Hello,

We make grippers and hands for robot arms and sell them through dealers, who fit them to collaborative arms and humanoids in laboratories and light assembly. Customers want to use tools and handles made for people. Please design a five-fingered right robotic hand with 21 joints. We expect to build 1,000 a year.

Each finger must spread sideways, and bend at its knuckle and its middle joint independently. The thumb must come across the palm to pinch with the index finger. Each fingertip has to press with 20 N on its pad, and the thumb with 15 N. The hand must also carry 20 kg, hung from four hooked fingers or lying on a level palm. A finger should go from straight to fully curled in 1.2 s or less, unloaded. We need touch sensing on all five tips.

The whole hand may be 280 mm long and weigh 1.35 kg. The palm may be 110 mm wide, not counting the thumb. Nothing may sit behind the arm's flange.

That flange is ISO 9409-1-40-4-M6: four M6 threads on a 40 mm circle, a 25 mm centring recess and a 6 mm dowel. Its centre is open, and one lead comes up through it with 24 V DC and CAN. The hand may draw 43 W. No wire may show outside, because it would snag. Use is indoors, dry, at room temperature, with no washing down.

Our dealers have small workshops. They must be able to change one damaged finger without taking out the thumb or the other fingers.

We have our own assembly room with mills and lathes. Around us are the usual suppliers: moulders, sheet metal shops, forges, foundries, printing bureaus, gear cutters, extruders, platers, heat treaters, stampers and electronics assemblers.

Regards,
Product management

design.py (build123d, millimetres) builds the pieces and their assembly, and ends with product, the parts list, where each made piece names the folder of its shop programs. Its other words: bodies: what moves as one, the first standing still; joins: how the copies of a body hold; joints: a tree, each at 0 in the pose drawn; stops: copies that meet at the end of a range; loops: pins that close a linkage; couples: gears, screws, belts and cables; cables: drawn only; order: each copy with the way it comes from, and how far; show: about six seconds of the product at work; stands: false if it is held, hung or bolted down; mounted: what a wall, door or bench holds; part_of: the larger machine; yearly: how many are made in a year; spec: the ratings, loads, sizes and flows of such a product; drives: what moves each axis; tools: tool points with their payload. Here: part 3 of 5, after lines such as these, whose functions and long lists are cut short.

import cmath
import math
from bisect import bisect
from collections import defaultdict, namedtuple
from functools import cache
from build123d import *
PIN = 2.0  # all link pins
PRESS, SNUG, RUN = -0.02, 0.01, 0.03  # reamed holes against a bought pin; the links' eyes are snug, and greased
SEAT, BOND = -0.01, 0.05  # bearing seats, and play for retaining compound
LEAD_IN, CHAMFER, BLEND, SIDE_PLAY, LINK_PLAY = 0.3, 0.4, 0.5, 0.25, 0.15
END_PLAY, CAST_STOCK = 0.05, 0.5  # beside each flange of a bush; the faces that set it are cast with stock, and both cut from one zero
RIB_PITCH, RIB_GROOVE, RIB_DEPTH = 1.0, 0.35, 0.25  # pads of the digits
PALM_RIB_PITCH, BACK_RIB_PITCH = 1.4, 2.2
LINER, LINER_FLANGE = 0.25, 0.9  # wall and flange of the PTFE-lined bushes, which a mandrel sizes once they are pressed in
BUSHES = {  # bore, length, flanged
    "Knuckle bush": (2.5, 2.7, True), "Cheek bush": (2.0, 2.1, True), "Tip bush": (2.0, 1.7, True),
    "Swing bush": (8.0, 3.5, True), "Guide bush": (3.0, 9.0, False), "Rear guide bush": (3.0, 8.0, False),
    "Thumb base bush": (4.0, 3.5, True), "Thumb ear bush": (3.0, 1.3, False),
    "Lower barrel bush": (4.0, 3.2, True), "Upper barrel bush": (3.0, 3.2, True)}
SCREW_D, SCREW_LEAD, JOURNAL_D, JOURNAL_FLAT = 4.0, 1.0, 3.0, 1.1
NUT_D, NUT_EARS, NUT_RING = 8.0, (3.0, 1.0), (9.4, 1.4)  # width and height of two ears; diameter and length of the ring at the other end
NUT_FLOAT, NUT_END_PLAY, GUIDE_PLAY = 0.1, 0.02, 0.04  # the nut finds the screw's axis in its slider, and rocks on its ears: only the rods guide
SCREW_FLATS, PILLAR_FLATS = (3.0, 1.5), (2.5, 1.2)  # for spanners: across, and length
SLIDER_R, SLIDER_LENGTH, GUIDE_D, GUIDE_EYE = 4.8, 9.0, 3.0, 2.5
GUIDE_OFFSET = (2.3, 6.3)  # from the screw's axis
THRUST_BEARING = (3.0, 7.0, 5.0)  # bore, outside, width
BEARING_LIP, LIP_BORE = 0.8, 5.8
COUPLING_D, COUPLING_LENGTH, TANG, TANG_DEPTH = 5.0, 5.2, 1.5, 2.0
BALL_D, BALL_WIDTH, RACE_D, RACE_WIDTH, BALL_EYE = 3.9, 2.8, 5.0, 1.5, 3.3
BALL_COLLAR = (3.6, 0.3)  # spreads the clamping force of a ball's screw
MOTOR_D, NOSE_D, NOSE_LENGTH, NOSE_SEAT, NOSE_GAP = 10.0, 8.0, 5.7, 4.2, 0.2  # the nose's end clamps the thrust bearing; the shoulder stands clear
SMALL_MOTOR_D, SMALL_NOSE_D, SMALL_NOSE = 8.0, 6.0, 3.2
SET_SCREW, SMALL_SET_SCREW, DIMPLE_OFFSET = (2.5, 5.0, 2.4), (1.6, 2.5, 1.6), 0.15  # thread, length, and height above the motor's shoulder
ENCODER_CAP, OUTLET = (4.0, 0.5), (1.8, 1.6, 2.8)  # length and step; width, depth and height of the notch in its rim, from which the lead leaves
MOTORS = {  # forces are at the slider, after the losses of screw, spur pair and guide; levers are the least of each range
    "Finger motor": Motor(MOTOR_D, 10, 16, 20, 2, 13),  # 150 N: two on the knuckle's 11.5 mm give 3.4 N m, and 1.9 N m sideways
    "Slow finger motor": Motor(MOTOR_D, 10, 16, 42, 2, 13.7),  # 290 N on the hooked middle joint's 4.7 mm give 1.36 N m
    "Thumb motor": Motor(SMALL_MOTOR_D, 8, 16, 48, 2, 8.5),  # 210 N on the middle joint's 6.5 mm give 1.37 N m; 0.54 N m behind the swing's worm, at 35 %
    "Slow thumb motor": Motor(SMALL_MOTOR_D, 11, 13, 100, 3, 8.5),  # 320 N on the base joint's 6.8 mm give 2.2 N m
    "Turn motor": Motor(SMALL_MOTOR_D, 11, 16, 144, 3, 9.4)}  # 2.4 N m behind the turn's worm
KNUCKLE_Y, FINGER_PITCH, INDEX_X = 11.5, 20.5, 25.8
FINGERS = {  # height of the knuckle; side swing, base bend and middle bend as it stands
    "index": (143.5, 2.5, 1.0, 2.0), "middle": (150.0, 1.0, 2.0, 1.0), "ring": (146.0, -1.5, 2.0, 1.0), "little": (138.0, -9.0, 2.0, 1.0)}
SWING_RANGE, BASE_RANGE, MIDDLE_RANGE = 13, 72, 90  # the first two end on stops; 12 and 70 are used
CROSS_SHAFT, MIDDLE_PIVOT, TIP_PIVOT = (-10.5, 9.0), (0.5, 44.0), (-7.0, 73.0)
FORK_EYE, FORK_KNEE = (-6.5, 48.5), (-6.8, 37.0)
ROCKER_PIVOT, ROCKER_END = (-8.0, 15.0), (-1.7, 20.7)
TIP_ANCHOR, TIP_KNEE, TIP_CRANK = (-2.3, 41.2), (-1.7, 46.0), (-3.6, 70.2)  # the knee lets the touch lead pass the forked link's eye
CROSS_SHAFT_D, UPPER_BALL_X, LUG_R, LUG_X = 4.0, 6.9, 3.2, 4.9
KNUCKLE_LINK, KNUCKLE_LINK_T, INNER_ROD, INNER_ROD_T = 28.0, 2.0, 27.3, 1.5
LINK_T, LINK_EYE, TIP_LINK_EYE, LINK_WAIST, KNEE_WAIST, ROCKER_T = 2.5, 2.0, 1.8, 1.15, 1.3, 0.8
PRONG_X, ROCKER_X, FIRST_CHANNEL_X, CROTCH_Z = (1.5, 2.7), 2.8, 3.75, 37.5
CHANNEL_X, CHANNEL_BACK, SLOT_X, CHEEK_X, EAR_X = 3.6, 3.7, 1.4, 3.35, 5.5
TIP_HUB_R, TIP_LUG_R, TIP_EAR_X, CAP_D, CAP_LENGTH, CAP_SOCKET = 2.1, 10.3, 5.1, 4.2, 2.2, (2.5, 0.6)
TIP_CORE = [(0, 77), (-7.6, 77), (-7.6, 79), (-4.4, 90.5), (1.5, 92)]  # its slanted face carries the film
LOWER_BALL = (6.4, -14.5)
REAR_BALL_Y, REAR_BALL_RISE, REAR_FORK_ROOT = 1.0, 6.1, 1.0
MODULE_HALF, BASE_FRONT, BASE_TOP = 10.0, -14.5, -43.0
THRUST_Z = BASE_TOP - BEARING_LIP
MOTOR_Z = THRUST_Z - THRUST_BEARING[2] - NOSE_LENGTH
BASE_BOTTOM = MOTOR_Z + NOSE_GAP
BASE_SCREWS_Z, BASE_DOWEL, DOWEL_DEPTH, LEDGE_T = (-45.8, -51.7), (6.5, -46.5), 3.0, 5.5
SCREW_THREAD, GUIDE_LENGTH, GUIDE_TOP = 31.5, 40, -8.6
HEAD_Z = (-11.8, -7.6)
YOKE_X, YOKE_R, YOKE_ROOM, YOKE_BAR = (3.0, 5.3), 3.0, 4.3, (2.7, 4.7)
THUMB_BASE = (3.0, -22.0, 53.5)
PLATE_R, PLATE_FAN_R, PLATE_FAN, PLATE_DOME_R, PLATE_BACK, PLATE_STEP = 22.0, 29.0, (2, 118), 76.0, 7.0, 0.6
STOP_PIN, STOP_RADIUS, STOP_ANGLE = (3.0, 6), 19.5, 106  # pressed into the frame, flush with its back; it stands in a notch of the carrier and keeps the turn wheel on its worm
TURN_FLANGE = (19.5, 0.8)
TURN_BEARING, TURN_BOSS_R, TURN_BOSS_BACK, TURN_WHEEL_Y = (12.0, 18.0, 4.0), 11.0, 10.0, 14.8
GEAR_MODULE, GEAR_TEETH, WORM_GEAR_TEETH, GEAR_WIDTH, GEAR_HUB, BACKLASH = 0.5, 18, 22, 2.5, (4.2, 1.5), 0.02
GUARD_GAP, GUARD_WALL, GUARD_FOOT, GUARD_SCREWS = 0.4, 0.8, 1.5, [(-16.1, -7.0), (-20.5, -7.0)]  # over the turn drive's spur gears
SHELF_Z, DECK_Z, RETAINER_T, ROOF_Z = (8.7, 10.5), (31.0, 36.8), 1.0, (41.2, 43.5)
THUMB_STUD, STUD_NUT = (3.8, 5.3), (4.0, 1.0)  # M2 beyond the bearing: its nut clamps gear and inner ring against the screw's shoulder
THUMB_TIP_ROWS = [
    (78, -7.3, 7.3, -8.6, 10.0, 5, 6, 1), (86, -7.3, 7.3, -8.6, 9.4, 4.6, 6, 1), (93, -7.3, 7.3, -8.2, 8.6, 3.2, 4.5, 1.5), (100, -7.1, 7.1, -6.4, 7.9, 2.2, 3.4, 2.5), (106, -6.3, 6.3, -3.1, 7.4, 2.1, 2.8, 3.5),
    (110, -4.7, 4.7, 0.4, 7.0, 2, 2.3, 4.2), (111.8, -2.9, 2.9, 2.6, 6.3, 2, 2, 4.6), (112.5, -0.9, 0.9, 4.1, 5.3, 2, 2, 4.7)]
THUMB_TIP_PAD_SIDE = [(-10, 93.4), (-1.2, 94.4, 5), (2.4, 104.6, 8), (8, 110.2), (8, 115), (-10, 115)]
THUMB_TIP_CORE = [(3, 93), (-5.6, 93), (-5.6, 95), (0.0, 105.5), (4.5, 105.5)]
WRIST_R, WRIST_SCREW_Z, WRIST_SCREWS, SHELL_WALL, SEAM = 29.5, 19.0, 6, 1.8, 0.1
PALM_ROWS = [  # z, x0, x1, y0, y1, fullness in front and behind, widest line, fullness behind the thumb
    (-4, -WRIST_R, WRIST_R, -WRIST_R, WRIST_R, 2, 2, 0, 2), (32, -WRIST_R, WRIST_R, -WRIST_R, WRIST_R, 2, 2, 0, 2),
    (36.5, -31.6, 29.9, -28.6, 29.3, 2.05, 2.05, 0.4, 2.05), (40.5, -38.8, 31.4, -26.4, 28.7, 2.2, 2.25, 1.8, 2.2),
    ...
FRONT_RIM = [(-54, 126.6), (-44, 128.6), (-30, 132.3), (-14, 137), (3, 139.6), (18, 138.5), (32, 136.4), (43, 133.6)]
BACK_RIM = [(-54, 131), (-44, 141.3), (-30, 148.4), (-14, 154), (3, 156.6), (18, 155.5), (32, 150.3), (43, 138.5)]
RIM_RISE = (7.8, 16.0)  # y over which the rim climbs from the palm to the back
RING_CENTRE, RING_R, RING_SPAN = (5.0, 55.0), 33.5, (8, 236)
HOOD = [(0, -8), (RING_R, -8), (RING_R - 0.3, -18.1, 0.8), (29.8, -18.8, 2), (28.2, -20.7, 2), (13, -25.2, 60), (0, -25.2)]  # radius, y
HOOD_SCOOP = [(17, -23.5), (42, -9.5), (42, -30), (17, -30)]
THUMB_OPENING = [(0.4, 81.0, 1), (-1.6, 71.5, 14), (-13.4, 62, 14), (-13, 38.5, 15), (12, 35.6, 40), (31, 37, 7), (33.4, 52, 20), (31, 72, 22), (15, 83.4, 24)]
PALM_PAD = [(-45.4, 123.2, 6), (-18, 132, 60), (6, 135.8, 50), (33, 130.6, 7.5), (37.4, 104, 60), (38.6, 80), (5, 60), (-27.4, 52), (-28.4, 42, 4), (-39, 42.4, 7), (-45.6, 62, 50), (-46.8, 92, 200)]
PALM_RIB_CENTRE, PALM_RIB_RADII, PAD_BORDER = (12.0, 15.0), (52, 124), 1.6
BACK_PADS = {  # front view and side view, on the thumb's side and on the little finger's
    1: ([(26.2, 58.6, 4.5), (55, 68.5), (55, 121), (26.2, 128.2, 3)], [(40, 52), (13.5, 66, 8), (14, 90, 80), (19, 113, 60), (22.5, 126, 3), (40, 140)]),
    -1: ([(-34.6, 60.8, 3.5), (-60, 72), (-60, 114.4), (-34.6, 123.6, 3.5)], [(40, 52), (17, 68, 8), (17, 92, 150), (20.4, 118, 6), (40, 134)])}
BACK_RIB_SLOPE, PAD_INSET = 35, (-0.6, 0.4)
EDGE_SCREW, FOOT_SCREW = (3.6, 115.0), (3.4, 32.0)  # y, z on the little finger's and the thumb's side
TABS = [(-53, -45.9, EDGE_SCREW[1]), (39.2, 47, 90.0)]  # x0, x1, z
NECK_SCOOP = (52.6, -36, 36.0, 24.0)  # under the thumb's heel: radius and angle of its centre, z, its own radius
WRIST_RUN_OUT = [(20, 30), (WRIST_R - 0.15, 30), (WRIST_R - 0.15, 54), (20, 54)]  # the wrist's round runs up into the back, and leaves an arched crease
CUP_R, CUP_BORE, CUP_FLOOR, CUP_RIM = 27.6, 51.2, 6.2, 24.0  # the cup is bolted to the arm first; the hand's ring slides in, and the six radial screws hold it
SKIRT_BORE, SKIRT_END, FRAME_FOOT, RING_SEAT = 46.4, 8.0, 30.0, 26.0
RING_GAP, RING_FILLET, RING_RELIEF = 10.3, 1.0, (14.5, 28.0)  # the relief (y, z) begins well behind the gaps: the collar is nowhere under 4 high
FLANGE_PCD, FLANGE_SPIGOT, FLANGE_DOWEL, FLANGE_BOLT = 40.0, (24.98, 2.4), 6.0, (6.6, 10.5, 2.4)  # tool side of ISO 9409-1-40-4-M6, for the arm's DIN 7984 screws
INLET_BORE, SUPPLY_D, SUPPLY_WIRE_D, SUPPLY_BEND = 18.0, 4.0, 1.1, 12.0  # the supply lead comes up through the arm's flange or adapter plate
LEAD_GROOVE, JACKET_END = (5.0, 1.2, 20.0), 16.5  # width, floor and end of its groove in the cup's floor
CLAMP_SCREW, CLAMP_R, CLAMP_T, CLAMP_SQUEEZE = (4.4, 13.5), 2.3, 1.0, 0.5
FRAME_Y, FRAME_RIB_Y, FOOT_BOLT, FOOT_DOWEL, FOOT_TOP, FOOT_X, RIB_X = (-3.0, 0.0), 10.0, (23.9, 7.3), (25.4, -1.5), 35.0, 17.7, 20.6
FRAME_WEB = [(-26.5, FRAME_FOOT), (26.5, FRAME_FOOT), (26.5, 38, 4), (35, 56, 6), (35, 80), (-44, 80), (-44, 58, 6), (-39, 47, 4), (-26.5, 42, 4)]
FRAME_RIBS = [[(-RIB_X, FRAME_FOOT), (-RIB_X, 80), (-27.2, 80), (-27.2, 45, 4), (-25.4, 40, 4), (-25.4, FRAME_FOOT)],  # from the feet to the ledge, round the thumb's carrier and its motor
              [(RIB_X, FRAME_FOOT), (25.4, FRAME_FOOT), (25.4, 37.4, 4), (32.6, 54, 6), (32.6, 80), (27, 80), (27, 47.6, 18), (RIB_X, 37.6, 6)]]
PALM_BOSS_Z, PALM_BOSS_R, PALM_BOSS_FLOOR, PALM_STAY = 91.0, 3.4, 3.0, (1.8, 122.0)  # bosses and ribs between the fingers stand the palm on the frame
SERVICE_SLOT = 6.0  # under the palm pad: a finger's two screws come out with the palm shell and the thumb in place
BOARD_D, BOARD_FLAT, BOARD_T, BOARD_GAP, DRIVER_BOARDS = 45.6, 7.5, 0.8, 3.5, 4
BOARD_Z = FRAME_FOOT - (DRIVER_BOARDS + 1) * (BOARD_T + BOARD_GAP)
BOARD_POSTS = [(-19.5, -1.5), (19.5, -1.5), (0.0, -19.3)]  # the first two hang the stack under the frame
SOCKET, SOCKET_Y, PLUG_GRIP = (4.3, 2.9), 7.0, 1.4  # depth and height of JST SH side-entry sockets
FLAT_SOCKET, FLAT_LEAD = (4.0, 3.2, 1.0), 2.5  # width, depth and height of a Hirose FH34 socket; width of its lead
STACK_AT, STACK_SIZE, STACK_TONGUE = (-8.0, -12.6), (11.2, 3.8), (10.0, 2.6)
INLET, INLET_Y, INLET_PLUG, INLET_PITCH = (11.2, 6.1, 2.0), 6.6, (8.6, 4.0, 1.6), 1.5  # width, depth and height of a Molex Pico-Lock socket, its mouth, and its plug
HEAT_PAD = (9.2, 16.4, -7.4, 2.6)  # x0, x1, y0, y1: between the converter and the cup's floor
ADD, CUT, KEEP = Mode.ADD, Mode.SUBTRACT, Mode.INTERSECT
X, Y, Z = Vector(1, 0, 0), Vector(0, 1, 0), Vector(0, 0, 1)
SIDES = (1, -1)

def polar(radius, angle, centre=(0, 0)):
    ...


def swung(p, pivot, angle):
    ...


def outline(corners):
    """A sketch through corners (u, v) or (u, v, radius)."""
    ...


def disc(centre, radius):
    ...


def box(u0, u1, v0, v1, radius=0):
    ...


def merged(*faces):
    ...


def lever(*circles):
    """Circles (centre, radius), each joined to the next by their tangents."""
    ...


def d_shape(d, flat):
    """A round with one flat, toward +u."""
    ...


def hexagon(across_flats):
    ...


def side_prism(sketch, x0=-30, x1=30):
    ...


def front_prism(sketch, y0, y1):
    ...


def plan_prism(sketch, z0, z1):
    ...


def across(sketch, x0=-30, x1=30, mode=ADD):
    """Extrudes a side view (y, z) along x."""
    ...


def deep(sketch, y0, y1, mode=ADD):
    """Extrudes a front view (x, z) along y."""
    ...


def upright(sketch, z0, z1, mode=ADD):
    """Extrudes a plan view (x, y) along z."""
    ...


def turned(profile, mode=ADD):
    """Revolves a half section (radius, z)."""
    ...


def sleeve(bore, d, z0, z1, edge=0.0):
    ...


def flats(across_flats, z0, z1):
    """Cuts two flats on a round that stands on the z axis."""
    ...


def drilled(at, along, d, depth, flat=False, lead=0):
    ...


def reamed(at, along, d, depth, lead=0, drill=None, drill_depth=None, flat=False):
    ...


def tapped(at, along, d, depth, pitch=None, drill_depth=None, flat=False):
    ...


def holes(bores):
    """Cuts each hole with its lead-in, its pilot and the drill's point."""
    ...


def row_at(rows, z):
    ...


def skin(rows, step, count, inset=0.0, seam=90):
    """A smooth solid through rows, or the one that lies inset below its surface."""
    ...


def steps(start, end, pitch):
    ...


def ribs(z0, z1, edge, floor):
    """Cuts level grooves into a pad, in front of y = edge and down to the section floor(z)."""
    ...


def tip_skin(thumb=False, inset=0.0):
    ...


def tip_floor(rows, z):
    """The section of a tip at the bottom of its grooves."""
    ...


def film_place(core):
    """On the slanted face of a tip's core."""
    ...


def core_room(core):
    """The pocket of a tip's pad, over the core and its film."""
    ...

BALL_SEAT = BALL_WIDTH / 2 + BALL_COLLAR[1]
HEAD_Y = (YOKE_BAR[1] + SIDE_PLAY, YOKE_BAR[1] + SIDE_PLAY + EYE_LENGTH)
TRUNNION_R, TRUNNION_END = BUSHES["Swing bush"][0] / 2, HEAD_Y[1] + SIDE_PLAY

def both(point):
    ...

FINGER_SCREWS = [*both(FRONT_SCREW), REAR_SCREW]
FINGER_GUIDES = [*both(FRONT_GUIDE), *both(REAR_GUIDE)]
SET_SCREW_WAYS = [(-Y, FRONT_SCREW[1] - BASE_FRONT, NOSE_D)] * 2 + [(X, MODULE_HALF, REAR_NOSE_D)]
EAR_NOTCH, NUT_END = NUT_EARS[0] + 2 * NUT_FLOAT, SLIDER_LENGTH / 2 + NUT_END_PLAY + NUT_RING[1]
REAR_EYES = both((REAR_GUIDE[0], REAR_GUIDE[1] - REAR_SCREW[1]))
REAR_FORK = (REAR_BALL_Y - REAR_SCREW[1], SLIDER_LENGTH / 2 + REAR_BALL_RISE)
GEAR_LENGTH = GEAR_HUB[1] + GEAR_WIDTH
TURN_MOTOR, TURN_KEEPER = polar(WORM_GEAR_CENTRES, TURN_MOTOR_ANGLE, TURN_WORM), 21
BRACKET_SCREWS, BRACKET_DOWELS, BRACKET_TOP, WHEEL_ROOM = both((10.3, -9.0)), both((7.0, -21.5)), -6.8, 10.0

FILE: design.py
def make_thumb_tip_pad():
    with BuildPart() as part:
        add(tip_skin(True))
        across(outline(THUMB_TIP_PAD_SIDE), mode=KEEP)
        core_room(THUMB_TIP_CORE)
        ribs(95.5, 109, 4, lambda z: tip_floor(THUMB_TIP_ROWS, z))
    return part.part


# ======== Palm and wrist

@cache
def palm_skin(inset, side):
    """The hand's body; side -1 is for work on the palm, 1 for work on the back."""
    return skin(PALM_ROWS, 4.5, 40, inset, -90 * side)


def half_room(side, foot=0.0):
    """All that lies behind the widest line (side 1) or in front of it, as a side view."""
    seam = side * SEAM / 2
    return outline([(seam, foot), *((r[7] + seam, r[0]) for r in PALM_ROWS[1:-1]), (PALM_ROWS[-1][7] + seam, 190), (60 * side, 190), (60 * side, foot)])


@cache
def above_rim():
    def section(rim, y):
        line = [Vector(x, y, z) for x, z in rim]
        corners = [line[-1], Vector(rim[-1][0], y, 175), Vector(rim[0][0], y, 175), line[0]]
        return Wire([Edge.make_spline(line, parameters=[x for x, _ in rim]), *(Edge.make_line(a, b) for a, b in zip(corners, corners[1:]))])
    return Solid.make_loft([section(FRONT_RIM, -25), section(FRONT_RIM, RIM_RISE[0]), section(BACK_RIM, RIM_RISE[1]), section(BACK_RIM, 35)], ruled=True)


def about_thumb(centre, profile, span=(0, 360)):
    """Revolves (radius, y) about an axis that stands square to the palm."""
    x, z = centre
    return Solid.revolve(Pos(x, 0, z) * Rot(0, -span[0], 0) * outline(profile), span[1] - span[0], Axis((x, 0, z), -Y))


def plate_room(play=0.6):
    r, y = PLATE_FAN_R + play, THUMB_BASE[1] - play
    return about_thumb(THUMB_BASE[::2], [(0, -13.5), (r, -13.5), (r, y + r * r / (2 * PLATE_DOME_R)), (r / 2, y, PLATE_DOME_R - 5), (0, y)], (-12, 236))


def thumb_opening():
    return front_prism(outline(THUMB_OPENING), -45, FRAME_Y[0])


def palm_pad_outline():
    return (outline(PALM_PAD) - disc(RING_CENTRE, RING_R + 0.3)).faces().sort_by(SortBy.AREA)[-1]


def wrist_ways(side=0):
    """The directions of the radial screws, all or those of one shell."""
    ways = [Vector(*polar(1, 90 + 360 * k / WRIST_SCREWS)) for k in range(WRIST_SCREWS)]
    return [w for w in ways if w.Y * side >= 0]


def shell_screw_holes(seat, way):
    """A counterbore down to the seat of the head, and the hole for the shank."""
    return [drilled(seat + way * 2, -way, 2.9, 2, flat=True), drilled(seat + way * 2, -way, 2.1, 3.3)]


def knuckle(name):
    return Vector(INDEX_X - FINGER_PITCH * list(FINGERS).index(name), KNUCKLE_Y, FINGERS[name][0])


LEDGE_Y = FRAME_Y[0] - LEDGE_T
PALM_BOSSES = [(knuckle(n).X - FINGER_PITCH / 2, PALM_BOSS_Z) for n in list(FINGERS)[:-1]]
WRIST_SEAT_R = WRIST_R - 0.9
EDGE_SEAT, FOOT_SEAT = Vector(-49.5, *EDGE_SCREW), Vector(28.4, *FOOT_SCREW)
PALM_SHELL_HOLES = [*(b for w in wrist_ways(-1) for b in shell_screw_holes(w * WRIST_SEAT_R + Z * WRIST_SCREW_Z, w)), *shell_screw_holes(EDGE_SEAT, -X),
                    *(drilled((x, LEDGE_Y, z), -Y, 2.2, PALM_BOSS_FLOOR + 0.5) for x, z in PALM_BOSSES)]
BACK_SHELL_HOLES = [*(b for w in wrist_ways(1) for b in shell_screw_holes(w * WRIST_SEAT_R + Z * WRIST_SCREW_Z, w)), *shell_screw_holes(FOOT_SEAT, X), tapped(EDGE_SEAT, X, 2, 4.4)]


def palm_screw_wells():
    return [front_prism(disc(p, 2.1), -30, LEDGE_Y - PALM_BOSS_FLOOR) for p in PALM_BOSSES]


@cache
def palm_shell_blank():
    with BuildPart() as part:
        add(palm_skin(0, -1))
        across(half_room(-1), -70, 70, KEEP)
        add(above_rim(), mode=CUT)
        add(about_thumb(RING_CENTRE, HOOD, RING_SPAN) - plan_prism(outline(HOOD_SCOOP), 20, 100))
        add(palm_skin(SHELL_WALL, -1), mode=CUT)
        add(thumb_opening(), mode=CUT)
        add(plate_room(), mode=CUT)
        add(front_prism(palm_pad_outline(), -40, 0) - palm_skin(PAD_INSET[1], -1), mode=CUT)
        add([front_prism(lever(*(((knuckle(n).X, knuckle(n).Z + z), SERVICE_SLOT / 2) for z in BASE_SCREWS_Z)), -30, LEDGE_Y) for n in FINGERS], mode=CUT)
        for x, z in PALM_BOSSES:
            add(front_prism(merged(disc((x, z), PALM_BOSS_R), box(x - PALM_STAY[0] / 2, x + PALM_STAY[0] / 2, z, PALM_STAY[1])), -30, LEDGE_Y) & palm_skin(SHELL_WALL - 0.6, -1))
        add(palm_screw_wells(), mode=CUT)
        with Locations((*polar(*NECK_SCOOP[:2]), NECK_SCOOP[2])):
            Sphere(NECK_SCOOP[3], mode=CUT)
    return part.part


def make_palm_shell():
    with BuildPart() as part:
        add(palm_shell_blank())
        holes(PALM_SHELL_HOLES)
    return part.part


def back_pad_prism(side):
    front, beside = BACK_PADS[side]
    return front_prism(outline(front), 0, 38) & side_prism(outline(beside), -70, 70)


@cache
def back_shell_blank():
    with BuildPart() as part:
        add(palm_skin(0, 1))
        revolve(Rot(0, 0, 45) * (Plane.XZ * outline(WRIST_RUN_OUT)), Axis.Z, 90)
        across(half_room(1), -70, 70, KEEP)
        add(above_rim(), mode=CUT)
        add(palm_skin(SHELL_WALL, 1), mode=CUT)
        for side in SIDES:
            add(back_pad_prism(side) - palm_skin(PAD_INSET[1], 1), mode=CUT)
        for x0, x1, z in TABS:  # lips that locate the palm shell
            add(front_prism(box(x0, x1, z - 5, z + 5), 7.8, 26) & palm_skin(SHELL_WALL - 0.6, 1))
            add(front_prism(box(x0, x1, z - 5, z + 5), 0.8, 7.8) & palm_skin(SHELL_WALL + 0.1, 1))
    return part.part


def make_back_shell():
    with BuildPart() as part:
        add(back_shell_blank())
        holes(BACK_SHELL_HOLES)
    return part.part


def on_palm(x, z, side):
    """The point of the palm (side -1) or the back (1) that lies over a point of the front view."""
    _, x0, x1, y0, y1, n_front, n_back, mid, n_thumb = row_at(tuple(PALM_ROWS), z)
    u = (2 * x - x0 - x1) / (x1 - x0)
    n, crown = (n_thumb if u > 0 else n_back, y1) if side > 0 else (n_front, y0)
    return Vector(x, mid + (crown - mid) * max(1 - abs(u) ** n, 0) ** (1 / n), z)


def within(field, lines):
    return [Plane.XZ * e for line in lines if (inside := field & line) for e in inside.edges() if e.length > 3]


def shell_pad(prism, lines, side):
    """A pad that lies in a shell, with a vee groove along each line of the front view."""
    outer, inner = PAD_INSET
    grooves = []
    for line in lines:
        count, vees = max(round(line.length / 5), 5), []
        for k in range(count + 1):
            t = (k / count + (1 - math.cos(math.pi * k / count)) / 2) / 2
            p, way = line @ t, line % t
            at, ahead, beside = (on_palm(q.X, q.Z, side) for q in (p, p + way * 0.01, p + way.cross(Y) * 0.01))
            up = (ahead - at).cross(beside - at).normalized()
            up *= math.copysign(1, up.Y * side)
            wide, root = up.cross(ahead - at).normalized() * RIB_GROOVE * 1.6, at - up * (outer + RIB_DEPTH)
            vees.append(Wire.make_polygon([root, root + up * 3 * RIB_DEPTH + wide, root + up * 3 * RIB_DEPTH - wide]))
        grooves.append(Solid.make_loft(vees))
    with BuildPart() as part:
        add(prism & palm_skin(outer, side))
        add(palm_skin(inner, side), mode=CUT)
        add(grooves, mode=CUT, clean=False)
    return part.part


def make_palm_pad():
    field = Face(palm_pad_outline().outer_wire().offset_2d(-PAD_BORDER))
    arcs = [Pos(*PALM_RIB_CENTRE) * Edge.make_circle(r, start_angle=0, end_angle=180) for r in steps(*PALM_RIB_RADII, PALM_RIB_PITCH)]
    return shell_pad(front_prism(palm_pad_outline(), -40, 0), within(field, arcs), -1)


def back_pad(side):
    front, beside = (Face(outline(view).outer_wire().offset_2d(-1.0)) for view in BACK_PADS[side])
    lines = []
    for z in steps(52, 126, BACK_RIB_PITCH):
        run = [polar(side * u, side * BACK_RIB_SLOPE, (BACK_PADS[side][0][0][0], z)) for u in steps(0, 25, 0.2)]
        run = [p for p in run if front.is_inside(p) and beside.is_inside((on_palm(*p, 1).Y, p[1]))]
        if len(run) > 15:
            lines.append(Plane.XZ * Edge.make_line(run[0], run[-1]))
    return shell_pad(back_pad_prism(side), lines, 1)


def make_thumb_side_pad():
    return back_pad(1)


def make_little_side_pad():
    return back_pad(-1)


FOOT_BOLTS = [(sx * FOOT_BOLT[0], sy * FOOT_BOLT[1]) for sx in SIDES for sy in SIDES]
TURN_CENTRE = THUMB_BASE[::2]
STOP_AT = polar(STOP_RADIUS, STOP_ANGLE, TURN_CENTRE)
MOTOR_SCOOP = ((TURN_MOTOR[0], TURN_CENTRE[1] + TURN_MOTOR[1]), SMALL_MOTOR_D / 2 + 0.3)  # in the foot under the turn motor's tail
PALM_FRAME_HOLES = [*(drilled((knuckle(n).X, LEDGE_Y, knuckle(n).Z + z), Y, 3.2, LEDGE_T + 0.5) for n in FINGERS for z in BASE_SCREWS_Z),
                    *(reamed((knuckle(n).X + x, LEDGE_Y, knuckle(n).Z + z), Y, PIN + SNUG, LEDGE_T + 0.5) for n in FINGERS for x, z in both(BASE_DOWEL)),
                    *(tapped((x, LEDGE_Y, z), Y, 2, FRAME_Y[1] - LEDGE_Y + 0.8) for x, z in PALM_BOSSES),
                    *(drilled((TURN_CENTRE[0] + x, FRAME_Y[0], TURN_CENTRE[1] + z), Y, 2.2, 3.5, lead=1.2) for x, z in BRACKET_SCREWS),
                    *(reamed((TURN_CENTRE[0] + x, FRAME_Y[0], TURN_CENTRE[1] + z), Y, PIN + SNUG, 3.5) for x, z in BRACKET_DOWELS),
                    *(tapped((TURN_CENTRE[0] + x, FRAME_Y[0], TURN_CENTRE[1] + z), Y, 1.6, 3.8) for x, z in GUARD_SCREWS),
                    reamed((STOP_AT[0], FRAME_Y[1], STOP_AT[1]), -Y, STOP_PIN[0] + PRESS, 3.5, LEAD_IN),
                    *(tapped((*p, FRAME_FOOT), Z, 2, FOOT_TOP - FRAME_FOOT + 0.8) for p in FOOT_BOLTS),
                    *(tapped((*p, FRAME_FOOT), Z, 2, 4.2) for p in BOARD_POSTS[:2]),
                    *(reamed((*p, FRAME_FOOT), Z, PIN + SNUG, DOWEL_DEPTH + 0.2, 0.2) for p in both(FOOT_DOWEL)),
                    tapped((CUP_R, *FOOT_SCREW), -X, 2, 4.9)]


def palm_frame_blank():
    x0, x1 = FRAME_WEB[5][0], FRAME_WEB[4][0]
    edges = [x1, *(x for x, _ in PALM_BOSSES), x0]
    stair = [(x, knuckle(n).Z + BASE_TOP, 1.6) for k, n in enumerate(FINGERS) for x in edges[k:k + 2]]
    web_top = [(x, knuckle(n).Z + BASE_BOTTOM - 1.8, 1.6) for n, ends in (("index", (x1, edges[3])), ("little", (edges[3], x0))) for x in ends]
    with BuildPart() as part:
        deep(outline([*FRAME_WEB[:4], *web_top, *FRAME_WEB[6:]]), *FRAME_Y)
        deep(outline([(x0, 76.5), (x1, 76.5), *stair]), LEDGE_Y, FRAME_Y[0])
        for rib in FRAME_RIBS:
            deep(outline(rib), -FRAME_RIB_Y, FRAME_Y[0])
        for s in SIDES:
            upright(box(s * FOOT_X, s * (CUP_R + 0.2), -FRAME_RIB_Y, FRAME_RIB_Y), FRAME_FOOT, FOOT_TOP)
        deep(disc(TURN_CENTRE, TURN_BOSS_R), FRAME_Y[1], TURN_BOSS_BACK)
        deep(disc(TURN_CENTRE, (TURN_BEARING[1] + SEAT) / 2), -10, 15, CUT)
        for y, r in ((FRAME_Y[0], TURN_FLANGE[0] / 2 + 0.5), (TURN_BOSS_BACK - TURN_FLANGE[1], TURN_BOSS_R + 0.5)):
            deep(disc(TURN_CENTRE, r), y, y + TURN_FLANGE[1], CUT)
    return part.part


def make_palm_frame():
    with BuildPart() as part:
        add(palm_frame_blank())
        upright(disc((0, 0), 35) - disc((0, 0), CUP_R), FRAME_FOOT, FOOT_TOP, CUT)
        across(lever(MOTOR_SCOOP, ((30, MOTOR_SCOOP[0][1]), MOTOR_SCOOP[1])), FOOT_X - 0.5, 40, CUT)
        holes(PALM_FRAME_HOLES)
    return part.part


FLANGE_BOLTS = [polar(FLANGE_PCD / 2, 45 + 90 * k) for k in range(4)]
SUPPLY_Z, CLAMP_Z = LEAD_GROOVE[1] + SUPPLY_D / 2, LEAD_GROOVE[1] + SUPPLY_D - CLAMP_SQUEEZE
CUP_GROOVES = {"lead": ([(0, 0), (0, LEAD_GROOVE[2])], LEAD_GROOVE[1]), "clamp": (both(CLAMP_SCREW), CLAMP_Z)}
WRIST_CUP_HOLES = [*(drilled((*p, 0), Z, FLANGE_BOLT[0], CUP_FLOOR + 0.5) for p in FLANGE_BOLTS),
                   *(drilled((*p, CUP_FLOOR), -Z, FLANGE_BOLT[1], CUP_FLOOR - FLANGE_BOLT[2], flat=True) for p in FLANGE_BOLTS),
                   reamed((0, -FLANGE_PCD / 2, 0), Z, FLANGE_DOWEL + SNUG, CUP_FLOOR + 0.5, LEAD_IN),
                   *(tapped((*p, CLAMP_Z), -Z, 2, CLAMP_Z + 0.8) for p in both(CLAMP_SCREW)),
                   *(drilled(w * CUP_R + Z * WRIST_SCREW_Z, -w, 2.1, 2.6) for w in wrist_ways())]
SPIGOT_R, SPIGOT_END, SKIRT_R = FLANGE_SPIGOT[0] / 2, -FLANGE_SPIGOT[1], (CUP_BORE - BOND) / 2
CUP_OUTSIDE = [(SPIGOT_R - CHAMFER, SPIGOT_END), (SPIGOT_R, SPIGOT_END + CHAMFER), (SPIGOT_R, 0), (CUP_R - CHAMFER, 0), (CUP_R, CHAMFER), (CUP_R, CUP_RIM)]
CUP_INSIDE = [(CUP_BORE / 2 + CHAMFER, CUP_RIM), (CUP_BORE / 2, CUP_RIM - CHAMFER), (CUP_BORE / 2, CUP_FLOOR)]

RING_OUTSIDE = [(SKIRT_R - 0.8, SKIRT_END), (SKIRT_R, SKIRT_END + 0.8), (SKIRT_R, CUP_RIM), (CUP_R, CUP_RIM), (CUP_R, FRAME_FOOT)]


def make_lead_clamp():  # squeezes the supply lead's jacket into the cup, so that no tug reaches the plug
    with BuildPart() as part:
        upright(lever(*((p, CLAMP_R) for p in both(CLAMP_SCREW))), 0, CLAMP_T)
        holes([drilled((*p, CLAMP_T), -Z, 2.1, 2) for p in both(CLAMP_SCREW)])
    return part.part


def make_wrist_cup():
    with BuildPart() as part:
        turned([*CUP_OUTSIDE, *CUP_INSIDE, (INLET_BORE / 2, CUP_FLOOR), (INLET_BORE / 2, SPIGOT_END)])
        for ends, floor in CUP_GROOVES.values():
            upright(lever(*((p, LEAD_GROOVE[0] / 2) for p in ends)), floor, CUP_FLOOR, CUT)
        holes(WRIST_CUP_HOLES)
    return part.part


WRIST_RING_HOLES = [*(drilled((*p, FRAME_FOOT), -Z, 2.2, FRAME_FOOT - RING_SEAT + 0.5) for p in FOOT_BOLTS),
                    *(reamed((*p, FRAME_FOOT), -Z, PIN + PRESS, FRAME_FOOT - RING_SEAT + 0.5, 0.2) for p in both(FOOT_DOWEL)),
                    *(tapped(w * SKIRT_R + Z * WRIST_SCREW_Z, -w, 2, 3.4) for w in wrist_ways())]


def make_wrist_ring():
    with BuildPart() as part:
        turned([*RING_OUTSIDE, (SKIRT_BORE / 2, FRAME_FOOT), (SKIRT_BORE / 2, SKIRT_END)])
        across(box(-RING_GAP, RING_GAP, 0, RING_SEAT, RING_FILLET), mode=CUT)  # for the screws into the frame's feet
        across(box(RING_RELIEF[0], 30, RING_RELIEF[1], 40, RING_FILLET), mode=CUT)  # under the thumb's turn drive
        holes(WRIST_RING_HOLES)
    return part.part


def bare_board():
    with BuildPart() as part:
        upright(Rot(0, 0, 90) * d_shape(BOARD_D, BOARD_FLAT), 0, BOARD_T)
        holes([drilled((*p, BOARD_T), -Z, 2.2, 2) for p in BOARD_POSTS])
    return part.part


def make_controller_board():
    return bare_board()


def make_driver_board():
    return bare_board()


# ======== Bought parts

def motor_length(kind):
    return MOTORS[kind].gearhead + MOTORS[kind].rotor + ENCODER_CAP[0]


def motor_case(kind):
    """Gearhead, motor and encoder cap, behind z = 0; the lead's outlet looks toward +y."""
    r, seam, end = MOTORS[kind].d / 2, -MOTORS[kind].gearhead, -motor_length(kind)
    cap, cap_r = end + ENCODER_CAP[0], r - ENCODER_CAP[1]
    turned([(0, 0), (r - CHAMFER, 0), (r, -CHAMFER), (r, seam + 0.2), (r - 0.2, seam), (r, seam - 0.2), (r, cap), (cap_r, cap), (cap_r, end + 0.3), (cap_r - 0.3, end), (0, end)])
    upright(box(-OUTLET[0] / 2, OUTLET[0] / 2, cap_r - OUTLET[1], r), end, end + OUTLET[2], CUT)


def dimple_radius(size):
    return size[0] / 2 + 0.1


def dimples(nose_d, size):
    """Four, of 90 degrees and with a flat floor: the outlet can face any side."""
    r = dimple_radius(size)
    for k in range(4):
        out = Vector(*polar(1, 90 * k))
        add(Solid.make_cone(r, 0.3 * r, 0.7 * r, Plane(out * nose_d / 2 + Z * (size[2] - DIMPLE_OFFSET), z_dir=-out)), mode=CUT)


def cone_screw(size):
    """Its origin is where the cone's point would be."""
    d, length, _ = size
    with BuildPart() as part:
        turned([(0, d / 8), (d / 8, d / 8), (d / 2, d / 2), (d / 2, length), (3 * d / 8, length + d / 8), (0, length + d / 8)])
        upright(hexagon({1.6: 0.7, 2.5: 1.3}[d]), length - d / 2, length + d, CUT)
    return part.part


def make_finger_motor(nose_d=NOSE_D, bearing_d=THRUST_BEARING[1]):
    with BuildPart() as part:
        motor_case("Finger motor")
        sleeve(COUPLING_D + 0.8, nose_d, 0, NOSE_SEAT)
        sleeve(COUPLING_D + 0.8, bearing_d - 0.1, NOSE_SEAT, NOSE_LENGTH)
        upright(disc((0, 0), (JOURNAL_D + RUN) / 2), -4, 0, CUT)
        dimples(nose_d, SET_SCREW)
    return part.part


def make_finger_motor_shaft():  # its tang is as wide as the coupling
    with BuildPart() as part:
        sleeve(0, JOURNAL_D, -4, 0.3)
        upright((disc((0, 0), COUPLING_D / 2) & box(SNUG - TANG / 2, TANG / 2 - SNUG, -4, 4)).face(), 0.3, NOSE_LENGTH - COUPLING_LENGTH + TANG_DEPTH - 0.2)
    return part.part


def thumb_motor(kind):
    with BuildPart() as part:
        motor_case(kind)
        sleeve(0, SMALL_NOSE_D, -1, SMALL_NOSE - 0.2, LEAD_IN)
        dimples(SMALL_NOSE_D, SMALL_SET_SCREW)
        upright(disc((0, 0), (JOURNAL_D + RUN) / 2), -4, SMALL_NOSE, CUT)
    return part.part


def make_thumb_motor_shaft():
    with BuildPart() as part:
        sleeve(0, JOURNAL_D, -4, SMALL_NOSE + GEAR_LENGTH)
        upright(box(JOURNAL_FLAT, 2, -2, 2), SMALL_NOSE, 10, CUT)
    return part.part


SCREW_END = 2.9  # M3, for the coupling
THUMB_THREAD = DECK_Z[0] + BEARING_LIP - SHELF_Z[1] - 0.5


def make_finger_screw(d=SCREW_D, across_flats=SCREW_FLATS[0]):
    with BuildPart() as part:
        sleeve(0, d, 0, SCREW_THREAD)
        sleeve(0, JOURNAL_D, -THRUST_BEARING[2] - SCREW_END, 0)
        flats(across_flats, SCREW_THREAD - SCREW_FLATS[1], SCREW_THREAD)
    return part.part


def make_thumb_screw():
    seat, end = (-THRUST_BEARING[2] - z for z in THUMB_STUD)
    with BuildPart() as part:
        sleeve(0, SCREW_D, 0, THUMB_THREAD)
        sleeve(0, JOURNAL_D, seat, 0)
        sleeve(0, 2, end, seat)
        upright(box(JOURNAL_FLAT, 2, -2, 2), -15, -THRUST_BEARING[2], CUT)
        flats(SCREW_FLATS[0], THUMB_THREAD - SCREW_FLATS[1], THUMB_THREAD)
    return part.part


def make_small_nut():
    with BuildPart() as part:
        upright(hexagon(STUD_NUT[0]) - disc((0, 0), 1), 0, STUD_NUT[1])
    return part.part


def make_ball_nut(screw_d=SCREW_D, d=NUT_D, over_ears=NUT_RING[0], nose=0.0):
    with BuildPart() as part:
        upright(box(-10, 10, -NUT_EARS[0] / 2, NUT_EARS[0] / 2), SLIDER_LENGTH / 2 - NUT_EARS[1], SLIDER_LENGTH / 2)
        upright(disc((0, 0), d / 2), -NUT_END, SLIDER_LENGTH / 2 + nose)
        upright(disc((0, 0), over_ears / 2) - disc((0, 0), screw_d / 2 + RUN), -10, 10, KEEP)
    return part.part


def make_coupling():  # tapped M3: it is also the lock nut of the thrust bearing
    with BuildPart() as part:
        r = COUPLING_D / 2
        turned([(JOURNAL_D / 2, 0), (r, 0), (r, COUPLING_LENGTH - CHAMFER), (r - CHAMFER, COUPLING_LENGTH), (JOURNAL_D / 2, COUPLING_LENGTH)])
        upright(box(-TANG / 2, TANG / 2, -4, 4), 0, TANG_DEPTH, CUT)
    return part.part


def ring(bore, d, width, edge=0.0):
    with BuildPart() as part:
        sleeve(bore, d, 0, width, edge)
    return part.part


def bush(name):
    bore, length, flanged = BUSHES[name]
    sized = bore + (GUIDE_PLAY if name in ("Guide bush", "Rear guide bush") else RUN)
    with BuildPart() as part:
        sleeve(sized, bore + 2 * LINER, 0, length)
        if flanged:
            sleeve(sized, bore + 2 * LINER_FLANGE, 0, SIDE_PLAY - END_PLAY)
    return part.part


def inner_ring(bore, d, width):
    return ring(bore, bore + 0.325 * (d - bore), width)


def outer_ring(bore, d, width, flange=None):
    """With its balls and shields."""
    inside, land = (bore + 0.325 * (d - bore)) / 2 + 0.03, (d - 0.325 * (d - bore)) / 2
    with BuildPart() as part:
        turned([(land, 0), (d / 2, 0), (d / 2, width), (land, width), (land, width - 0.3), (inside, width - 0.3), (inside, 0.3), (land, 0.3)])
        if flange:
            sleeve(2 * land, flange[0], 0, flange[1])
    return part.part


def make_joint_ball():
    with BuildPart() as part:
        Sphere(BALL_D / 2)
        upright(disc((0, 0), BALL_D) - disc((0, 0), PIN / 2), -BALL_WIDTH / 2, BALL_WIDTH / 2, KEEP)
    return part.part


def make_collar_ball():
    with BuildPart() as part:
        add(make_joint_ball())
        sleeve(PIN, BALL_COLLAR[0], -BALL_SEAT, -BALL_WIDTH / 2)
    return part.part


def make_joint_race():
    with BuildPart() as part:
        sleeve(0, RACE_D, -RACE_WIDTH / 2, RACE_WIDTH / 2)
        Sphere((BALL_D + SNUG) / 2, mode=CUT)
    return part.part


def dowel(d, length):
    return ring(0, d, length, d / 10)


def screw(d, length, head, height, drive):
    """Head on z = 0, shank below it."""
    with BuildPart() as part:
        crown = 0.55 * height if drive == "cross" else 0.15
        turned([(0, -length), (0.38 * d, -length), (d / 2, 0.12 * d - length), (d / 2, 0), (head / 2, 0), (head / 2, height, crown), (0, height)])
        slot = lambda half: box(-half, half, -0.11 * d, 0.11 * d)
        recess = {"socket": hexagon(max(d - 0.5, 1.5)), "slot": slot(head), "cross": merged(slot(0.28 * head), Rot(0, 0, 90) * slot(0.28 * head))}
        upright(recess[drive], 0.45 * height, height, CUT)
    return part.part


def make_bracket_screw():
    with BuildPart() as part:
        turned([(0, 0), (2.24, 0), (1, -1.24), (1, -7.8), (0.8, -8), (0, -8)])
        upright(outline([polar(0.75, 60 * k) for k in range(6)]), -0.88, 0, CUT)
    return part.part


def socket(ways):
    """Side entry, with its mouth on y = 0."""
    depth, height = SOCKET
    with BuildPart() as part:
        upright(box(-ways / 2 - 1, ways / 2 + 1, -depth, 0), 0, height)
        deep(box(-ways / 2 - 0.4, ways / 2 + 0.4, 0.6, height - 0.4), -3, 0, CUT)
    return part.part


def plug(ways):
    with BuildPart() as part:
        deep(box(-ways / 2 - 0.41, ways / 2 + 0.41, 0.59, SOCKET[1] - 0.39), -3, 0)
        deep(box(-ways / 2 - 0.9, ways / 2 + 0.9, 0.2, SOCKET[1]), 0, PLUG_GRIP)
    return part.part


def make_touch_socket():
    width, depth, height = FLAT_SOCKET
    with BuildPart() as part:
        upright(box(-width / 2, width / 2, -depth, 0), 0, height)
        deep(box(-FLAT_LEAD / 2, FLAT_LEAD / 2, height / 2 - 0.15, height / 2 + 0.15), -2, 0, CUT)
    return part.part


def stack_half(header):
    """The header stands on the lower board; the socket hangs under the upper one."""
    body, tongue = (box(-x / 2, x / 2, -y / 2, y / 2) for x, y in (STACK_SIZE, STACK_TONGUE))
    with BuildPart() as part:
        upright(body, *((0, 1.2) if header else (1.3, BOARD_GAP)))
        upright(tongue, 1.2, 2.8, ADD if header else CUT)
    return part.part


def make_heat_pad():
    with BuildPart() as part:
        upright(box(*HEAT_PAD), CUP_FLOOR, BOARD_Z)
    return part.part


def inlet_mouth(grip=0.0):
    width, _, height = INLET_PLUG
    return box(-width / 2 - grip, width / 2 + grip, -(INLET[2] + height) / 2 - grip, (height - INLET[2]) / 2 + grip)


def make_inlet():
    """Side entry, under the board, with its mouth on y = 0."""
    width, depth, height = INLET
    with BuildPart() as part:
        upright(box(-width / 2, width / 2, -depth, 0), -height, 0)
        deep(inlet_mouth(), -INLET_PLUG[1], 0, CUT)
    return part.part


def make_inlet_plug():
    with BuildPart() as part:
        deep(inlet_mouth(SNUG), -INLET_PLUG[1], PLUG_GRIP)
    return part.part


def make_supply_lead():  # its jacket, drawn as far as the mouth of the spigot
    section = Plane.XZ.offset(-INLET_BORE / 2 + 0.5) * disc((0, SUPPLY_Z), SUPPLY_D / 2)
    with BuildPart() as part:
        extrude(section, JACKET_END - section.center().Y, dir=Y)
        revolve(section, Axis(section.center() - Z * SUPPLY_BEND, X), 45)
    return part.part


# ======== The mechanism

PLACES, BODIES = defaultdict(list), defaultdict(list, palm=[])
JOINS, JOINTS, STOPS, LOOPS, COUPLES, DRIVES, CABLES = [], [], [], [], [], [], []
OVERLOAD = 1.1  # the stages limit a finger's motor to 1 A and a thumb's to 0.66 A; rated torque takes 0.9 A and 0.6 A
PALM = Pos(0, 0, -SPIGOT_END)  # the hand stands on its spigot
FRAMES = {"palm": PALM}  # where each body or motor that carries a lead stands


def put(piece, place, body, *joins):
    """One more copy of a piece; joins are (other copy, how)."""
    PLACES[piece].append(place)
    name = f"{piece}-{len(PLACES[piece])}"
    BODIES[body].append(name)
    JOINS.extend([name, other, how] for other, how in joins)
    return name


def point(place, *xyz):
    return (place * Pos(*xyz)).position


def way(place, direction):
    return point(place, direction) - place.position


def aimed(place, at, z_dir, x_dir=None):
    return place * Plane(origin=at, x_dir=x_dir, z_dir=z_dir).location


def bent(place, pivot, angle):
    return place * Pos(0, *pivot) * Rot(angle, 0, 0) * Pos(0, -pivot[0], -pivot[1])


def joint(name, kind, on, moves, at, axis, span=None, **more):
    JOINTS.append({"name": name, "type": kind, "on": on, "moves": moves, "at": at, "axis": axis, **({"range": span} if span else {}), **more})


def hinge(name, on, moves, place, pivot, span=None, **more):
    joint(name, "hinge", on, moves, point(place, 0, *pivot), way(place, X), span, **more)


def close_loop(first, second, place, pivot):
    LOOPS.append({"between": [first, second], "at": point(place, 0, *pivot), "axis": way(place, X)})


def drive(name, motor, rated, speed, **more):
    DRIVES.append({"joint": name, "by": motor, "rated": rated, "peak": round(OVERLOAD * rated, 2), "speed": speed, **more})


def step(copies, place=None, direction=None, travel=20):
    copies = [copies] if isinstance(copies, str) else list(copies)
    return {"put": copies, **({"from": way(place, direction).normalized(), "travel": travel} if place else {})}


def unit(name, inner, place, direction, travel):
    """Built aside, then put in as one."""
    return [{"group": name, "steps": inner}, step("@" + name, place, direction, travel)]


def pin(place, pivot, length, body, *holders, x=0):
    return put(f"Pin {length}", aimed(place, (x - length / 2, *pivot), X), body, *((h, "press") for h in holders))


def bushes(piece, place, pivot, x, side, body, housing):
    """A pair, which starts at +/-x and reaches outward (side 1) or inward; gives the steps that press them in."""
    pair = [put(piece, aimed(place, (s * x, *pivot), X * s * side), body, (housing, "press")) for s in SIDES]
    if side > 0:
        return [{"put": [c], "path": [way(place, -X * s * (BUSHES[piece][1] + 0.3)), way(place, -Z * 10)]} for c, s in zip(pair, SIDES)]
    return [step(c, place, X * s, 10) for c, s in zip(pair, SIDES)]


def bearing(name, place, fixed, housing, moving, shaft=None):
    return [put(f"{name} outer ring", place, fixed, *([(housing, "press")] if housing else [])), put(f"{name} inner ring", place, moving, *([(shaft, "press")] if shaft else []))]


def four_bar(pivot, end, eye, moved):
    """A lever from pivot to end, and a link from there to eye. With the eye moved: the angles that lever and link turn."""
    pivot, end, eye, moved = (complex(*p) for p in (pivot, end, eye, moved))
    arm, link, span = abs(end - pivot), abs(end - eye), abs(moved - pivot)
    opening = math.copysign(math.acos((arm ** 2 + span ** 2 - link ** 2) / (2 * arm * span)), cmath.phase((end - pivot) / (eye - pivot)))
    new = pivot + cmath.rect(arm, cmath.phase(moved - pivot) + opening)
    return math.degrees(cmath.phase((new - pivot) / (end - pivot))), math.degrees(cmath.phase((new - moved) / (end - eye)))


def ball_link(piece, eye, name, length, slider, lower, lower_axis, other, upper, upper_axis):
    """A link with a spherical bearing in each eye: its steps of assembly."""
    along = (upper - lower).normalized()
    normal = along.cross((lower_axis + upper_axis).cross(along)).normalized()
    place = Plane(lower, along, normal).location
    link = put(piece, place, name)
    order = [step(link)]
    for u, body, at, axis in ((0, slider, lower, lower_axis), (length, other, upper, upper_axis)):
        order.append(step([put(f"{eye} race", place * Pos(u, 0, 0), name, (link, "press")), put(f"{eye} ball", Plane(at, z_dir=axis).location, body)], place, Z, 6))
    joint(name, "ball", slider, name, lower, along, {"tilt": [-50, 50], "lean": [-50, 50], "turn": [-15, 15]})
    LOOPS.append({"between": [name, other], "type": "ball", "at": upper})
    return order


def screw_drive(name, fixed, piece, screw_at, nut_at, slider_piece, slider_at, stroke, liner="Guide bush", eyes=(GUIDE_OFFSET,), ring_piece="Nut ring"):
    """Ball screw, nut and slider; screw_at has its z along the thread, and nut_at toward the ears, which take the force of a grip."""
    rotor, carriage, axis = f"{name} screw", f"{name} slider", way(screw_at, Z)
    spindle, nut, slider = put(piece, screw_at, rotor), put(piece.replace("screw", "nut"), nut_at, carriage), put(slider_piece, slider_at, carriage)
    joint(carriage, "slide", fixed, carriage, nut_at.position, axis, stroke)
    joint(rotor, "hinge", fixed, rotor, screw_at.position, axis)
    COUPLES.append({"follows": rotor, "drive": carriage, "ratio": -360 / SCREW_LEAD, "between": [spindle, nut], "unit": True})
    liners = [put(liner, slider_at * Pos(*p, -SLIDER_LENGTH / 2), carriage, (slider, "press")) for p in eyes]
    nut_ring = put(ring_piece, nut_at * Pos(0, 0, -NUT_END), carriage)
    return spindle, slider, [step(slider), step(liners, slider_at, -Z), step([spindle, nut], nut_at, Z, 45), step(nut_ring, nut_at, -Z, 45)]


def lock_motor(motor_at, out, body, nose_d):
    """The step that drives a motor's set screw in, from the side out."""
    piece, size = ("Small set screw", SMALL_SET_SCREW) if nose_d == SMALL_NOSE_D else ("Set screw", SET_SCREW)
    tip = point(motor_at, 0, 0, size[2]) + out * (nose_d / 2 - dimple_radius(size) + DIMPLE_OFFSET)
    return step(put(piece, Plane(tip, z_dir=out).location, body), PALM, out, 8)


def finger_motor_place(name, x, y):
    """Its outlet looks toward the middle of the hand, or to the back where the thumb's bearings lie under it; gives that too."""
    aside = knuckle(name).X - TURN_CENTRE[0]
    to_back = bool(x) and abs(aside + x) < 25
    return PALM * Pos(knuckle(name)) * Pos(x, y, MOTOR_Z) * Rot(0, 0, 0 if to_back else math.copysign(90, aside)), to_back

def finger(name):
    """One finger with its three drives; gives the steps that build it and screw it to the frame."""
    _, swing, base, middle = FINGERS[name]
    root = PALM * Pos(knuckle(name))
    at_yoke = root * Rot(0, swing, 0)
    at_first = at_yoke * Rot(base, 0, 0)
    at_second = bent(at_first, MIDDLE_PIVOT, middle)
    rocker_turn, fork_turn = four_bar(ROCKER_PIVOT, ROCKER_END, FORK_EYE, swung(FORK_EYE, MIDDLE_PIVOT, middle))
    tip_turn, link_turn = four_bar(TIP_PIVOT, TIP_CRANK, TIP_ANCHOR, swung(TIP_ANCHOR, MIDDLE_PIVOT, -middle))
    at_rocker, at_tip = bent(at_first, ROCKER_PIVOT, rocker_turn), bent(at_second, TIP_PIVOT, tip_turn)
    b_yoke, b_first, b_second, b_tip, b_rocker, b_fork, b_link = (f"{name} {b}" for b in ("yoke", "first", "second", "tip", "rocker", "forked link", "tip link"))

    joint(f"{name} swing", "hinge", "palm", b_yoke, root.position, Y, [-SWING_RANGE - swing, SWING_RANGE - swing])
    hinge(f"{name} base", b_yoke, b_first, at_first, (0, 0), [-base, BASE_RANGE - base])
    hinge(f"{name} middle", b_first, b_second, at_first, MIDDLE_PIVOT, [-middle, MIDDLE_RANGE - middle])
    hinge(f"{name} last", b_second, b_tip, at_second, TIP_PIVOT, [-3, 82])
    hinge(b_rocker, b_first, b_rocker, at_first, ROCKER_PIVOT, [-90, 5])
    hinge(b_fork, b_second, b_fork, at_second, FORK_EYE, [-105, 5])
    hinge(b_link, b_first, b_link, at_first, TIP_ANCHOR, [-5, 95])
    close_loop(b_fork, b_rocker, at_rocker, ROCKER_END)
    close_loop(b_link, b_tip, at_tip, TIP_CRANK)

    block, head = put("Drive block", root, "palm"), put("Knuckle head", root, "palm")
    guides = [put("Guide rod", root * Pos(*p, GUIDE_TOP - GUIDE_LENGTH), "palm", (block, "press"), (head, "press")) for p in FINGER_GUIDES]
    yoke, first, second, tip = put("Yoke", at_yoke, b_yoke), put("First phalanx", at_first, b_first), put("Second phalanx", at_second, b_second), put("Fingertip", at_tip, b_tip)
    swing_bushes = [step(put("Swing bush", aimed(root, Y * (y - s * (SIDE_PLAY - END_PLAY)), Y * s), "palm", (head, "press")), root, -Y * s) for y, s in zip(HEAD_Y, SIDES)]
    swing_cap = put("Swing cap", aimed(at_yoke, Y * TRUNNION_END, Y), b_yoke)
    stubs = [put("Knuckle pin", aimed(at_yoke, X * s * YOKE_X[0], X * s), b_yoke, (yoke, "press")) for s in SIDES]
    shaft = put("Cross shaft", aimed(at_first, (0, *CROSS_SHAFT), X), b_first, (first, "press"))
    rockers = [put("Rocker", aimed(at_rocker, X * s * (ROCKER_X + ROCKER_T / 2), X, Y), b_rocker) for s in SIDES]
    fork = put("Forked link", bent(at_second, FORK_EYE, fork_turn - middle), b_fork)
    link = put("Tip link", aimed(bent(at_first, TIP_ANCHOR, middle + link_turn), (0, 0, 0), X, Y), b_link)
    tip_pin = pin(at_tip, TIP_PIVOT, 14, b_tip, tip)
    caps = [put("Pin cap", aimed(at_tip, (s * (TIP_EAR_X + SIDE_PLAY), *TIP_PIVOT), X * s), b_tip, (tip_pin, "press")) for s in SIDES]
    film = put("Touch film", at_tip * film_place(TIP_CORE), b_tip, (tip, "glue"))
    tip_pad = put("Tip pad", at_tip, b_tip, (tip, "glue"))

    screws, links, from_below, ball_screws, motors = {}, {}, [], [], []
    for label, s, (x, y), (out, _, nose_d) in zip(("outer", "inner", "rear"), (*SIDES, 0), FINGER_SCREWS, SET_SCREW_WAYS):
        title = f"{name} {label}"
        upper = point(at_first, s * UPPER_BALL_X, *CROSS_SHAFT) if s else point(at_rocker, 0, *ROCKER_END)
        length, foot = (KNUCKLE_LINK, point(root, s * LOWER_BALL[0], LOWER_BALL[1], 0)) if s else (INNER_ROD, point(root, 0, REAR_BALL_Y, 0))
        lower = Vector(foot.X, foot.Y, upper.Z - math.sqrt(length ** 2 - (upper.X - foot.X) ** 2 - (upper.Y - foot.Y) ** 2))
        z = lower.Z - foot.Z - (0 if s else REAR_FORK[1])
        nut_at = root * Pos(x, y, z)
        stroke = [round(BASE_TOP + NUT_END - z, 2), round(HEAD_Z[0] - SLIDER_LENGTH / 2 - z, 2)]
        screw_piece, slider_piece, thrust = ("Finger screw", "Front slider", "Thrust bearing") if s else ("Rear finger screw", "Rear slider", "Large thrust bearing")
        spindle, slider, screws[s] = screw_drive(title, "palm", screw_piece, root * Pos(x, y, THRUST_Z), nut_at, slider_piece, nut_at * Rot(0, 180 * (s < 0), 0), stroke,
                                                 *(() if s else ("Rear guide bush", REAR_EYES, "Rear nut ring")))
        links[s] = ball_link(*(("Knuckle link", "Collar") if s else ("Inner rod", "Joint")), f"{title} link", length, f"{title} slider", lower, X * (s or 1), b_first if s else b_rocker, upper, way(at_first, X * (s or 1)))
        rotor, (motor_at, _) = f"{title} screw", finger_motor_place(name, x, y)
        kind = "Finger motor" if s else "Slow finger motor"
        motors.append([put(kind, motor_at, "palm"), put(f"{kind} shaft", motor_at, rotor)])
        from_below += [step(bearing(thrust, motor_at * Pos(0, 0, NOSE_LENGTH), "palm", None, rotor), root, -Z, 15),
                       step(put("Coupling", motor_at * Pos(0, 0, NOSE_LENGTH - COUPLING_LENGTH), rotor), root, -Z, 10), step(motors[-1], root, -Z, 10), lock_motor(motor_at, out, "palm", nose_d)]
        if s:
            ball_screws += [*unit(f"{title} link", links[s], at_first, X * s, 10),
                            step(put("Ball eye screw", Plane(lower + X * s * BALL_WIDTH / 2, z_dir=X * s).location, f"{title} slider"), root, X * s, 10),
                            step(put("Ball eye screw", aimed(at_first, (s * (UPPER_BALL_X + BALL_WIDTH / 2), *CROSS_SHAFT), X * s), b_first), at_first, X * s, 10)]
        else:
            rear_pin = pin(nut_at, REAR_FORK, 7, f"{title} slider", slider)

    STOPS.append({"joint": f"{name} base", "at": BASE_RANGE - base, "between": [first, yoke]})
    STOPS.extend({"joint": f"{name} swing", "at": s * SWING_RANGE - swing, "between": [yoke, head]} for s in SIDES)
    drive(f"{name} base", motors[0], 3.0, 200, **{"with": f"{name} swing"})
    drive(f"{name} swing", motors[1], 1.6, 200, **{"with": f"{name} base"})
    drive(f"{name} middle", motors[2], 1.3, 200, **{"with": f"{name} base"})
    FRAMES.update({b_tip: at_tip, b_second: at_second, b_first: at_first, b_yoke: at_yoke})

    linkage = [step(fork), *unit(f"{name} rod", links[0], at_first, -Z, 10), step(rockers[0], at_first, X, 5), step(rockers[1], at_first, -X, 5), step(pin(at_rocker, ROCKER_END, 7, b_rocker, *rockers), at_first, X, 10)]
    end = [step(tip), step(link, at_second, -Z), step(pin(at_tip, TIP_CRANK, 6, b_tip, tip), at_tip, X), step(film, at_tip, -Y), step(tip_pad, at_tip, -Y)]
    outer = [step(second), *bushes("Cheek bush", at_second, MIDDLE_PIVOT, CHEEK_X + SIDE_PLAY - END_PLAY, -1, b_second, second),
             *bushes("Tip bush", at_second, TIP_PIVOT, TIP_EAR_X + SIDE_PLAY - END_PLAY, -1, b_second, second), *unit(f"{name} end", end, at_second, Z, 40), step(tip_pin, at_tip, X), *(step(c, at_tip, X * s) for c, s in zip(caps, SIDES))]
    gimbal = [step(head), *swing_bushes, step(yoke, root, -Y), step(swing_cap, root, Y)]
    digit = [step(first), *bushes("Knuckle bush", at_first, (0, 0), YOKE_X[1] + END_PLAY, 1, b_first, first),
             *unit(f"{name} linkage", linkage, at_first, -Z, 60), step(pin(at_first, ROCKER_PIVOT, 12, b_first, first), at_first, X), step(shaft, at_first, X),
             *unit(f"{name} outer phalanges", outer, at_first, Z, 25), *(step(pin(at_first, p, 10, b_first, first), at_first, X) for p in (MIDDLE_PIVOT, TIP_ANCHOR)),
             step(pin(at_second, FORK_EYE, 6, b_second, second), at_first, X), *unit(f"{name} rear screw", screws[0], root, -Z, 20), step(rear_pin, root, X),
             *unit(f"{name} gimbal", gimbal, root, Y, 25), *(step(c, at_yoke, X * s) for c, s in zip(stubs, SIDES)),
             step(put("First pad", at_first, b_first, (first, "glue")), at_first, -Y), step(put("Second pad", at_second, b_second, (second, "glue")), at_second, -Y)]
    dowels = [put("Pin 7", aimed(root, (x, BASE_FRONT + DOWEL_DEPTH, z), -Y), "palm", (block, "press")) for x, z in both(BASE_DOWEL)]
    module = [step(block), step(dowels, root, -Y), step(guides, root, Z), *(x for s in SIDES for x in unit(f"{name} front screw {s + 2}", screws[s], root, Z, 50)), *unit(f"{name} digit", digit, root, Z, 60), *from_below, *ball_screws]
    return [*unit(f"{name} module", module, root, Y, 50), step([put("Module screw", aimed(root, (0, BASE_FRONT - LEDGE_T, z), -Y), "palm") for z in BASE_SCREWS_Z], root, -Y)]


THUMB_MOTORS = {  # kind, and how far its outlet is turned
    "thumb turn": ("Turn motor", 0), "thumb swing": ("Thumb motor", 0), "thumb base": ("Slow thumb motor", 90), "thumb middle": ("Thumb motor", -90)}


def geared_motor(name, fixed, driven, shaft, at, axis, offset, out, turn=0, count=GEAR_TEETH):
    """A small motor beside a shaft, the step that locks it, and the spur pair between them; at is the hub of the shaft's gear, before it is turned."""
    rotor, (kind, outlet) = f"{name} motor", THUMB_MOTORS[name]
    toward, ratio = math.degrees(math.atan2(offset[1], offset[0])), count / GEAR_TEETH
    motor_at, mesh = at * Pos(*offset, -SMALL_NOSE), Rot(0, 0, toward + 180 + 180 / GEAR_TEETH + ratio * (toward - turn))
    FRAMES[rotor] = motor_at * Rot(0, 0, outlet)
    motor = [put(kind, FRAMES[rotor], fixed), put(f"{kind} shaft", motor_at * mesh, rotor)]
    gears = [put("Spur gear", at * Pos(*offset, 0) * mesh, rotor, (motor[1], "glue")), put("Large spur gear" if ratio > 1 else "Spur gear", at * Rot(0, 0, turn), driven, (shaft, "glue"))]
    joint(rotor, "hinge", fixed, rotor, point(at, *offset, 0), way(at, axis))
    COUPLES.append({"follows": rotor, "drive": driven, "ratio": -ratio, "between": gears})
    return motor, lock_motor(motor_at, out, fixed, SMALL_NOSE_D), gears
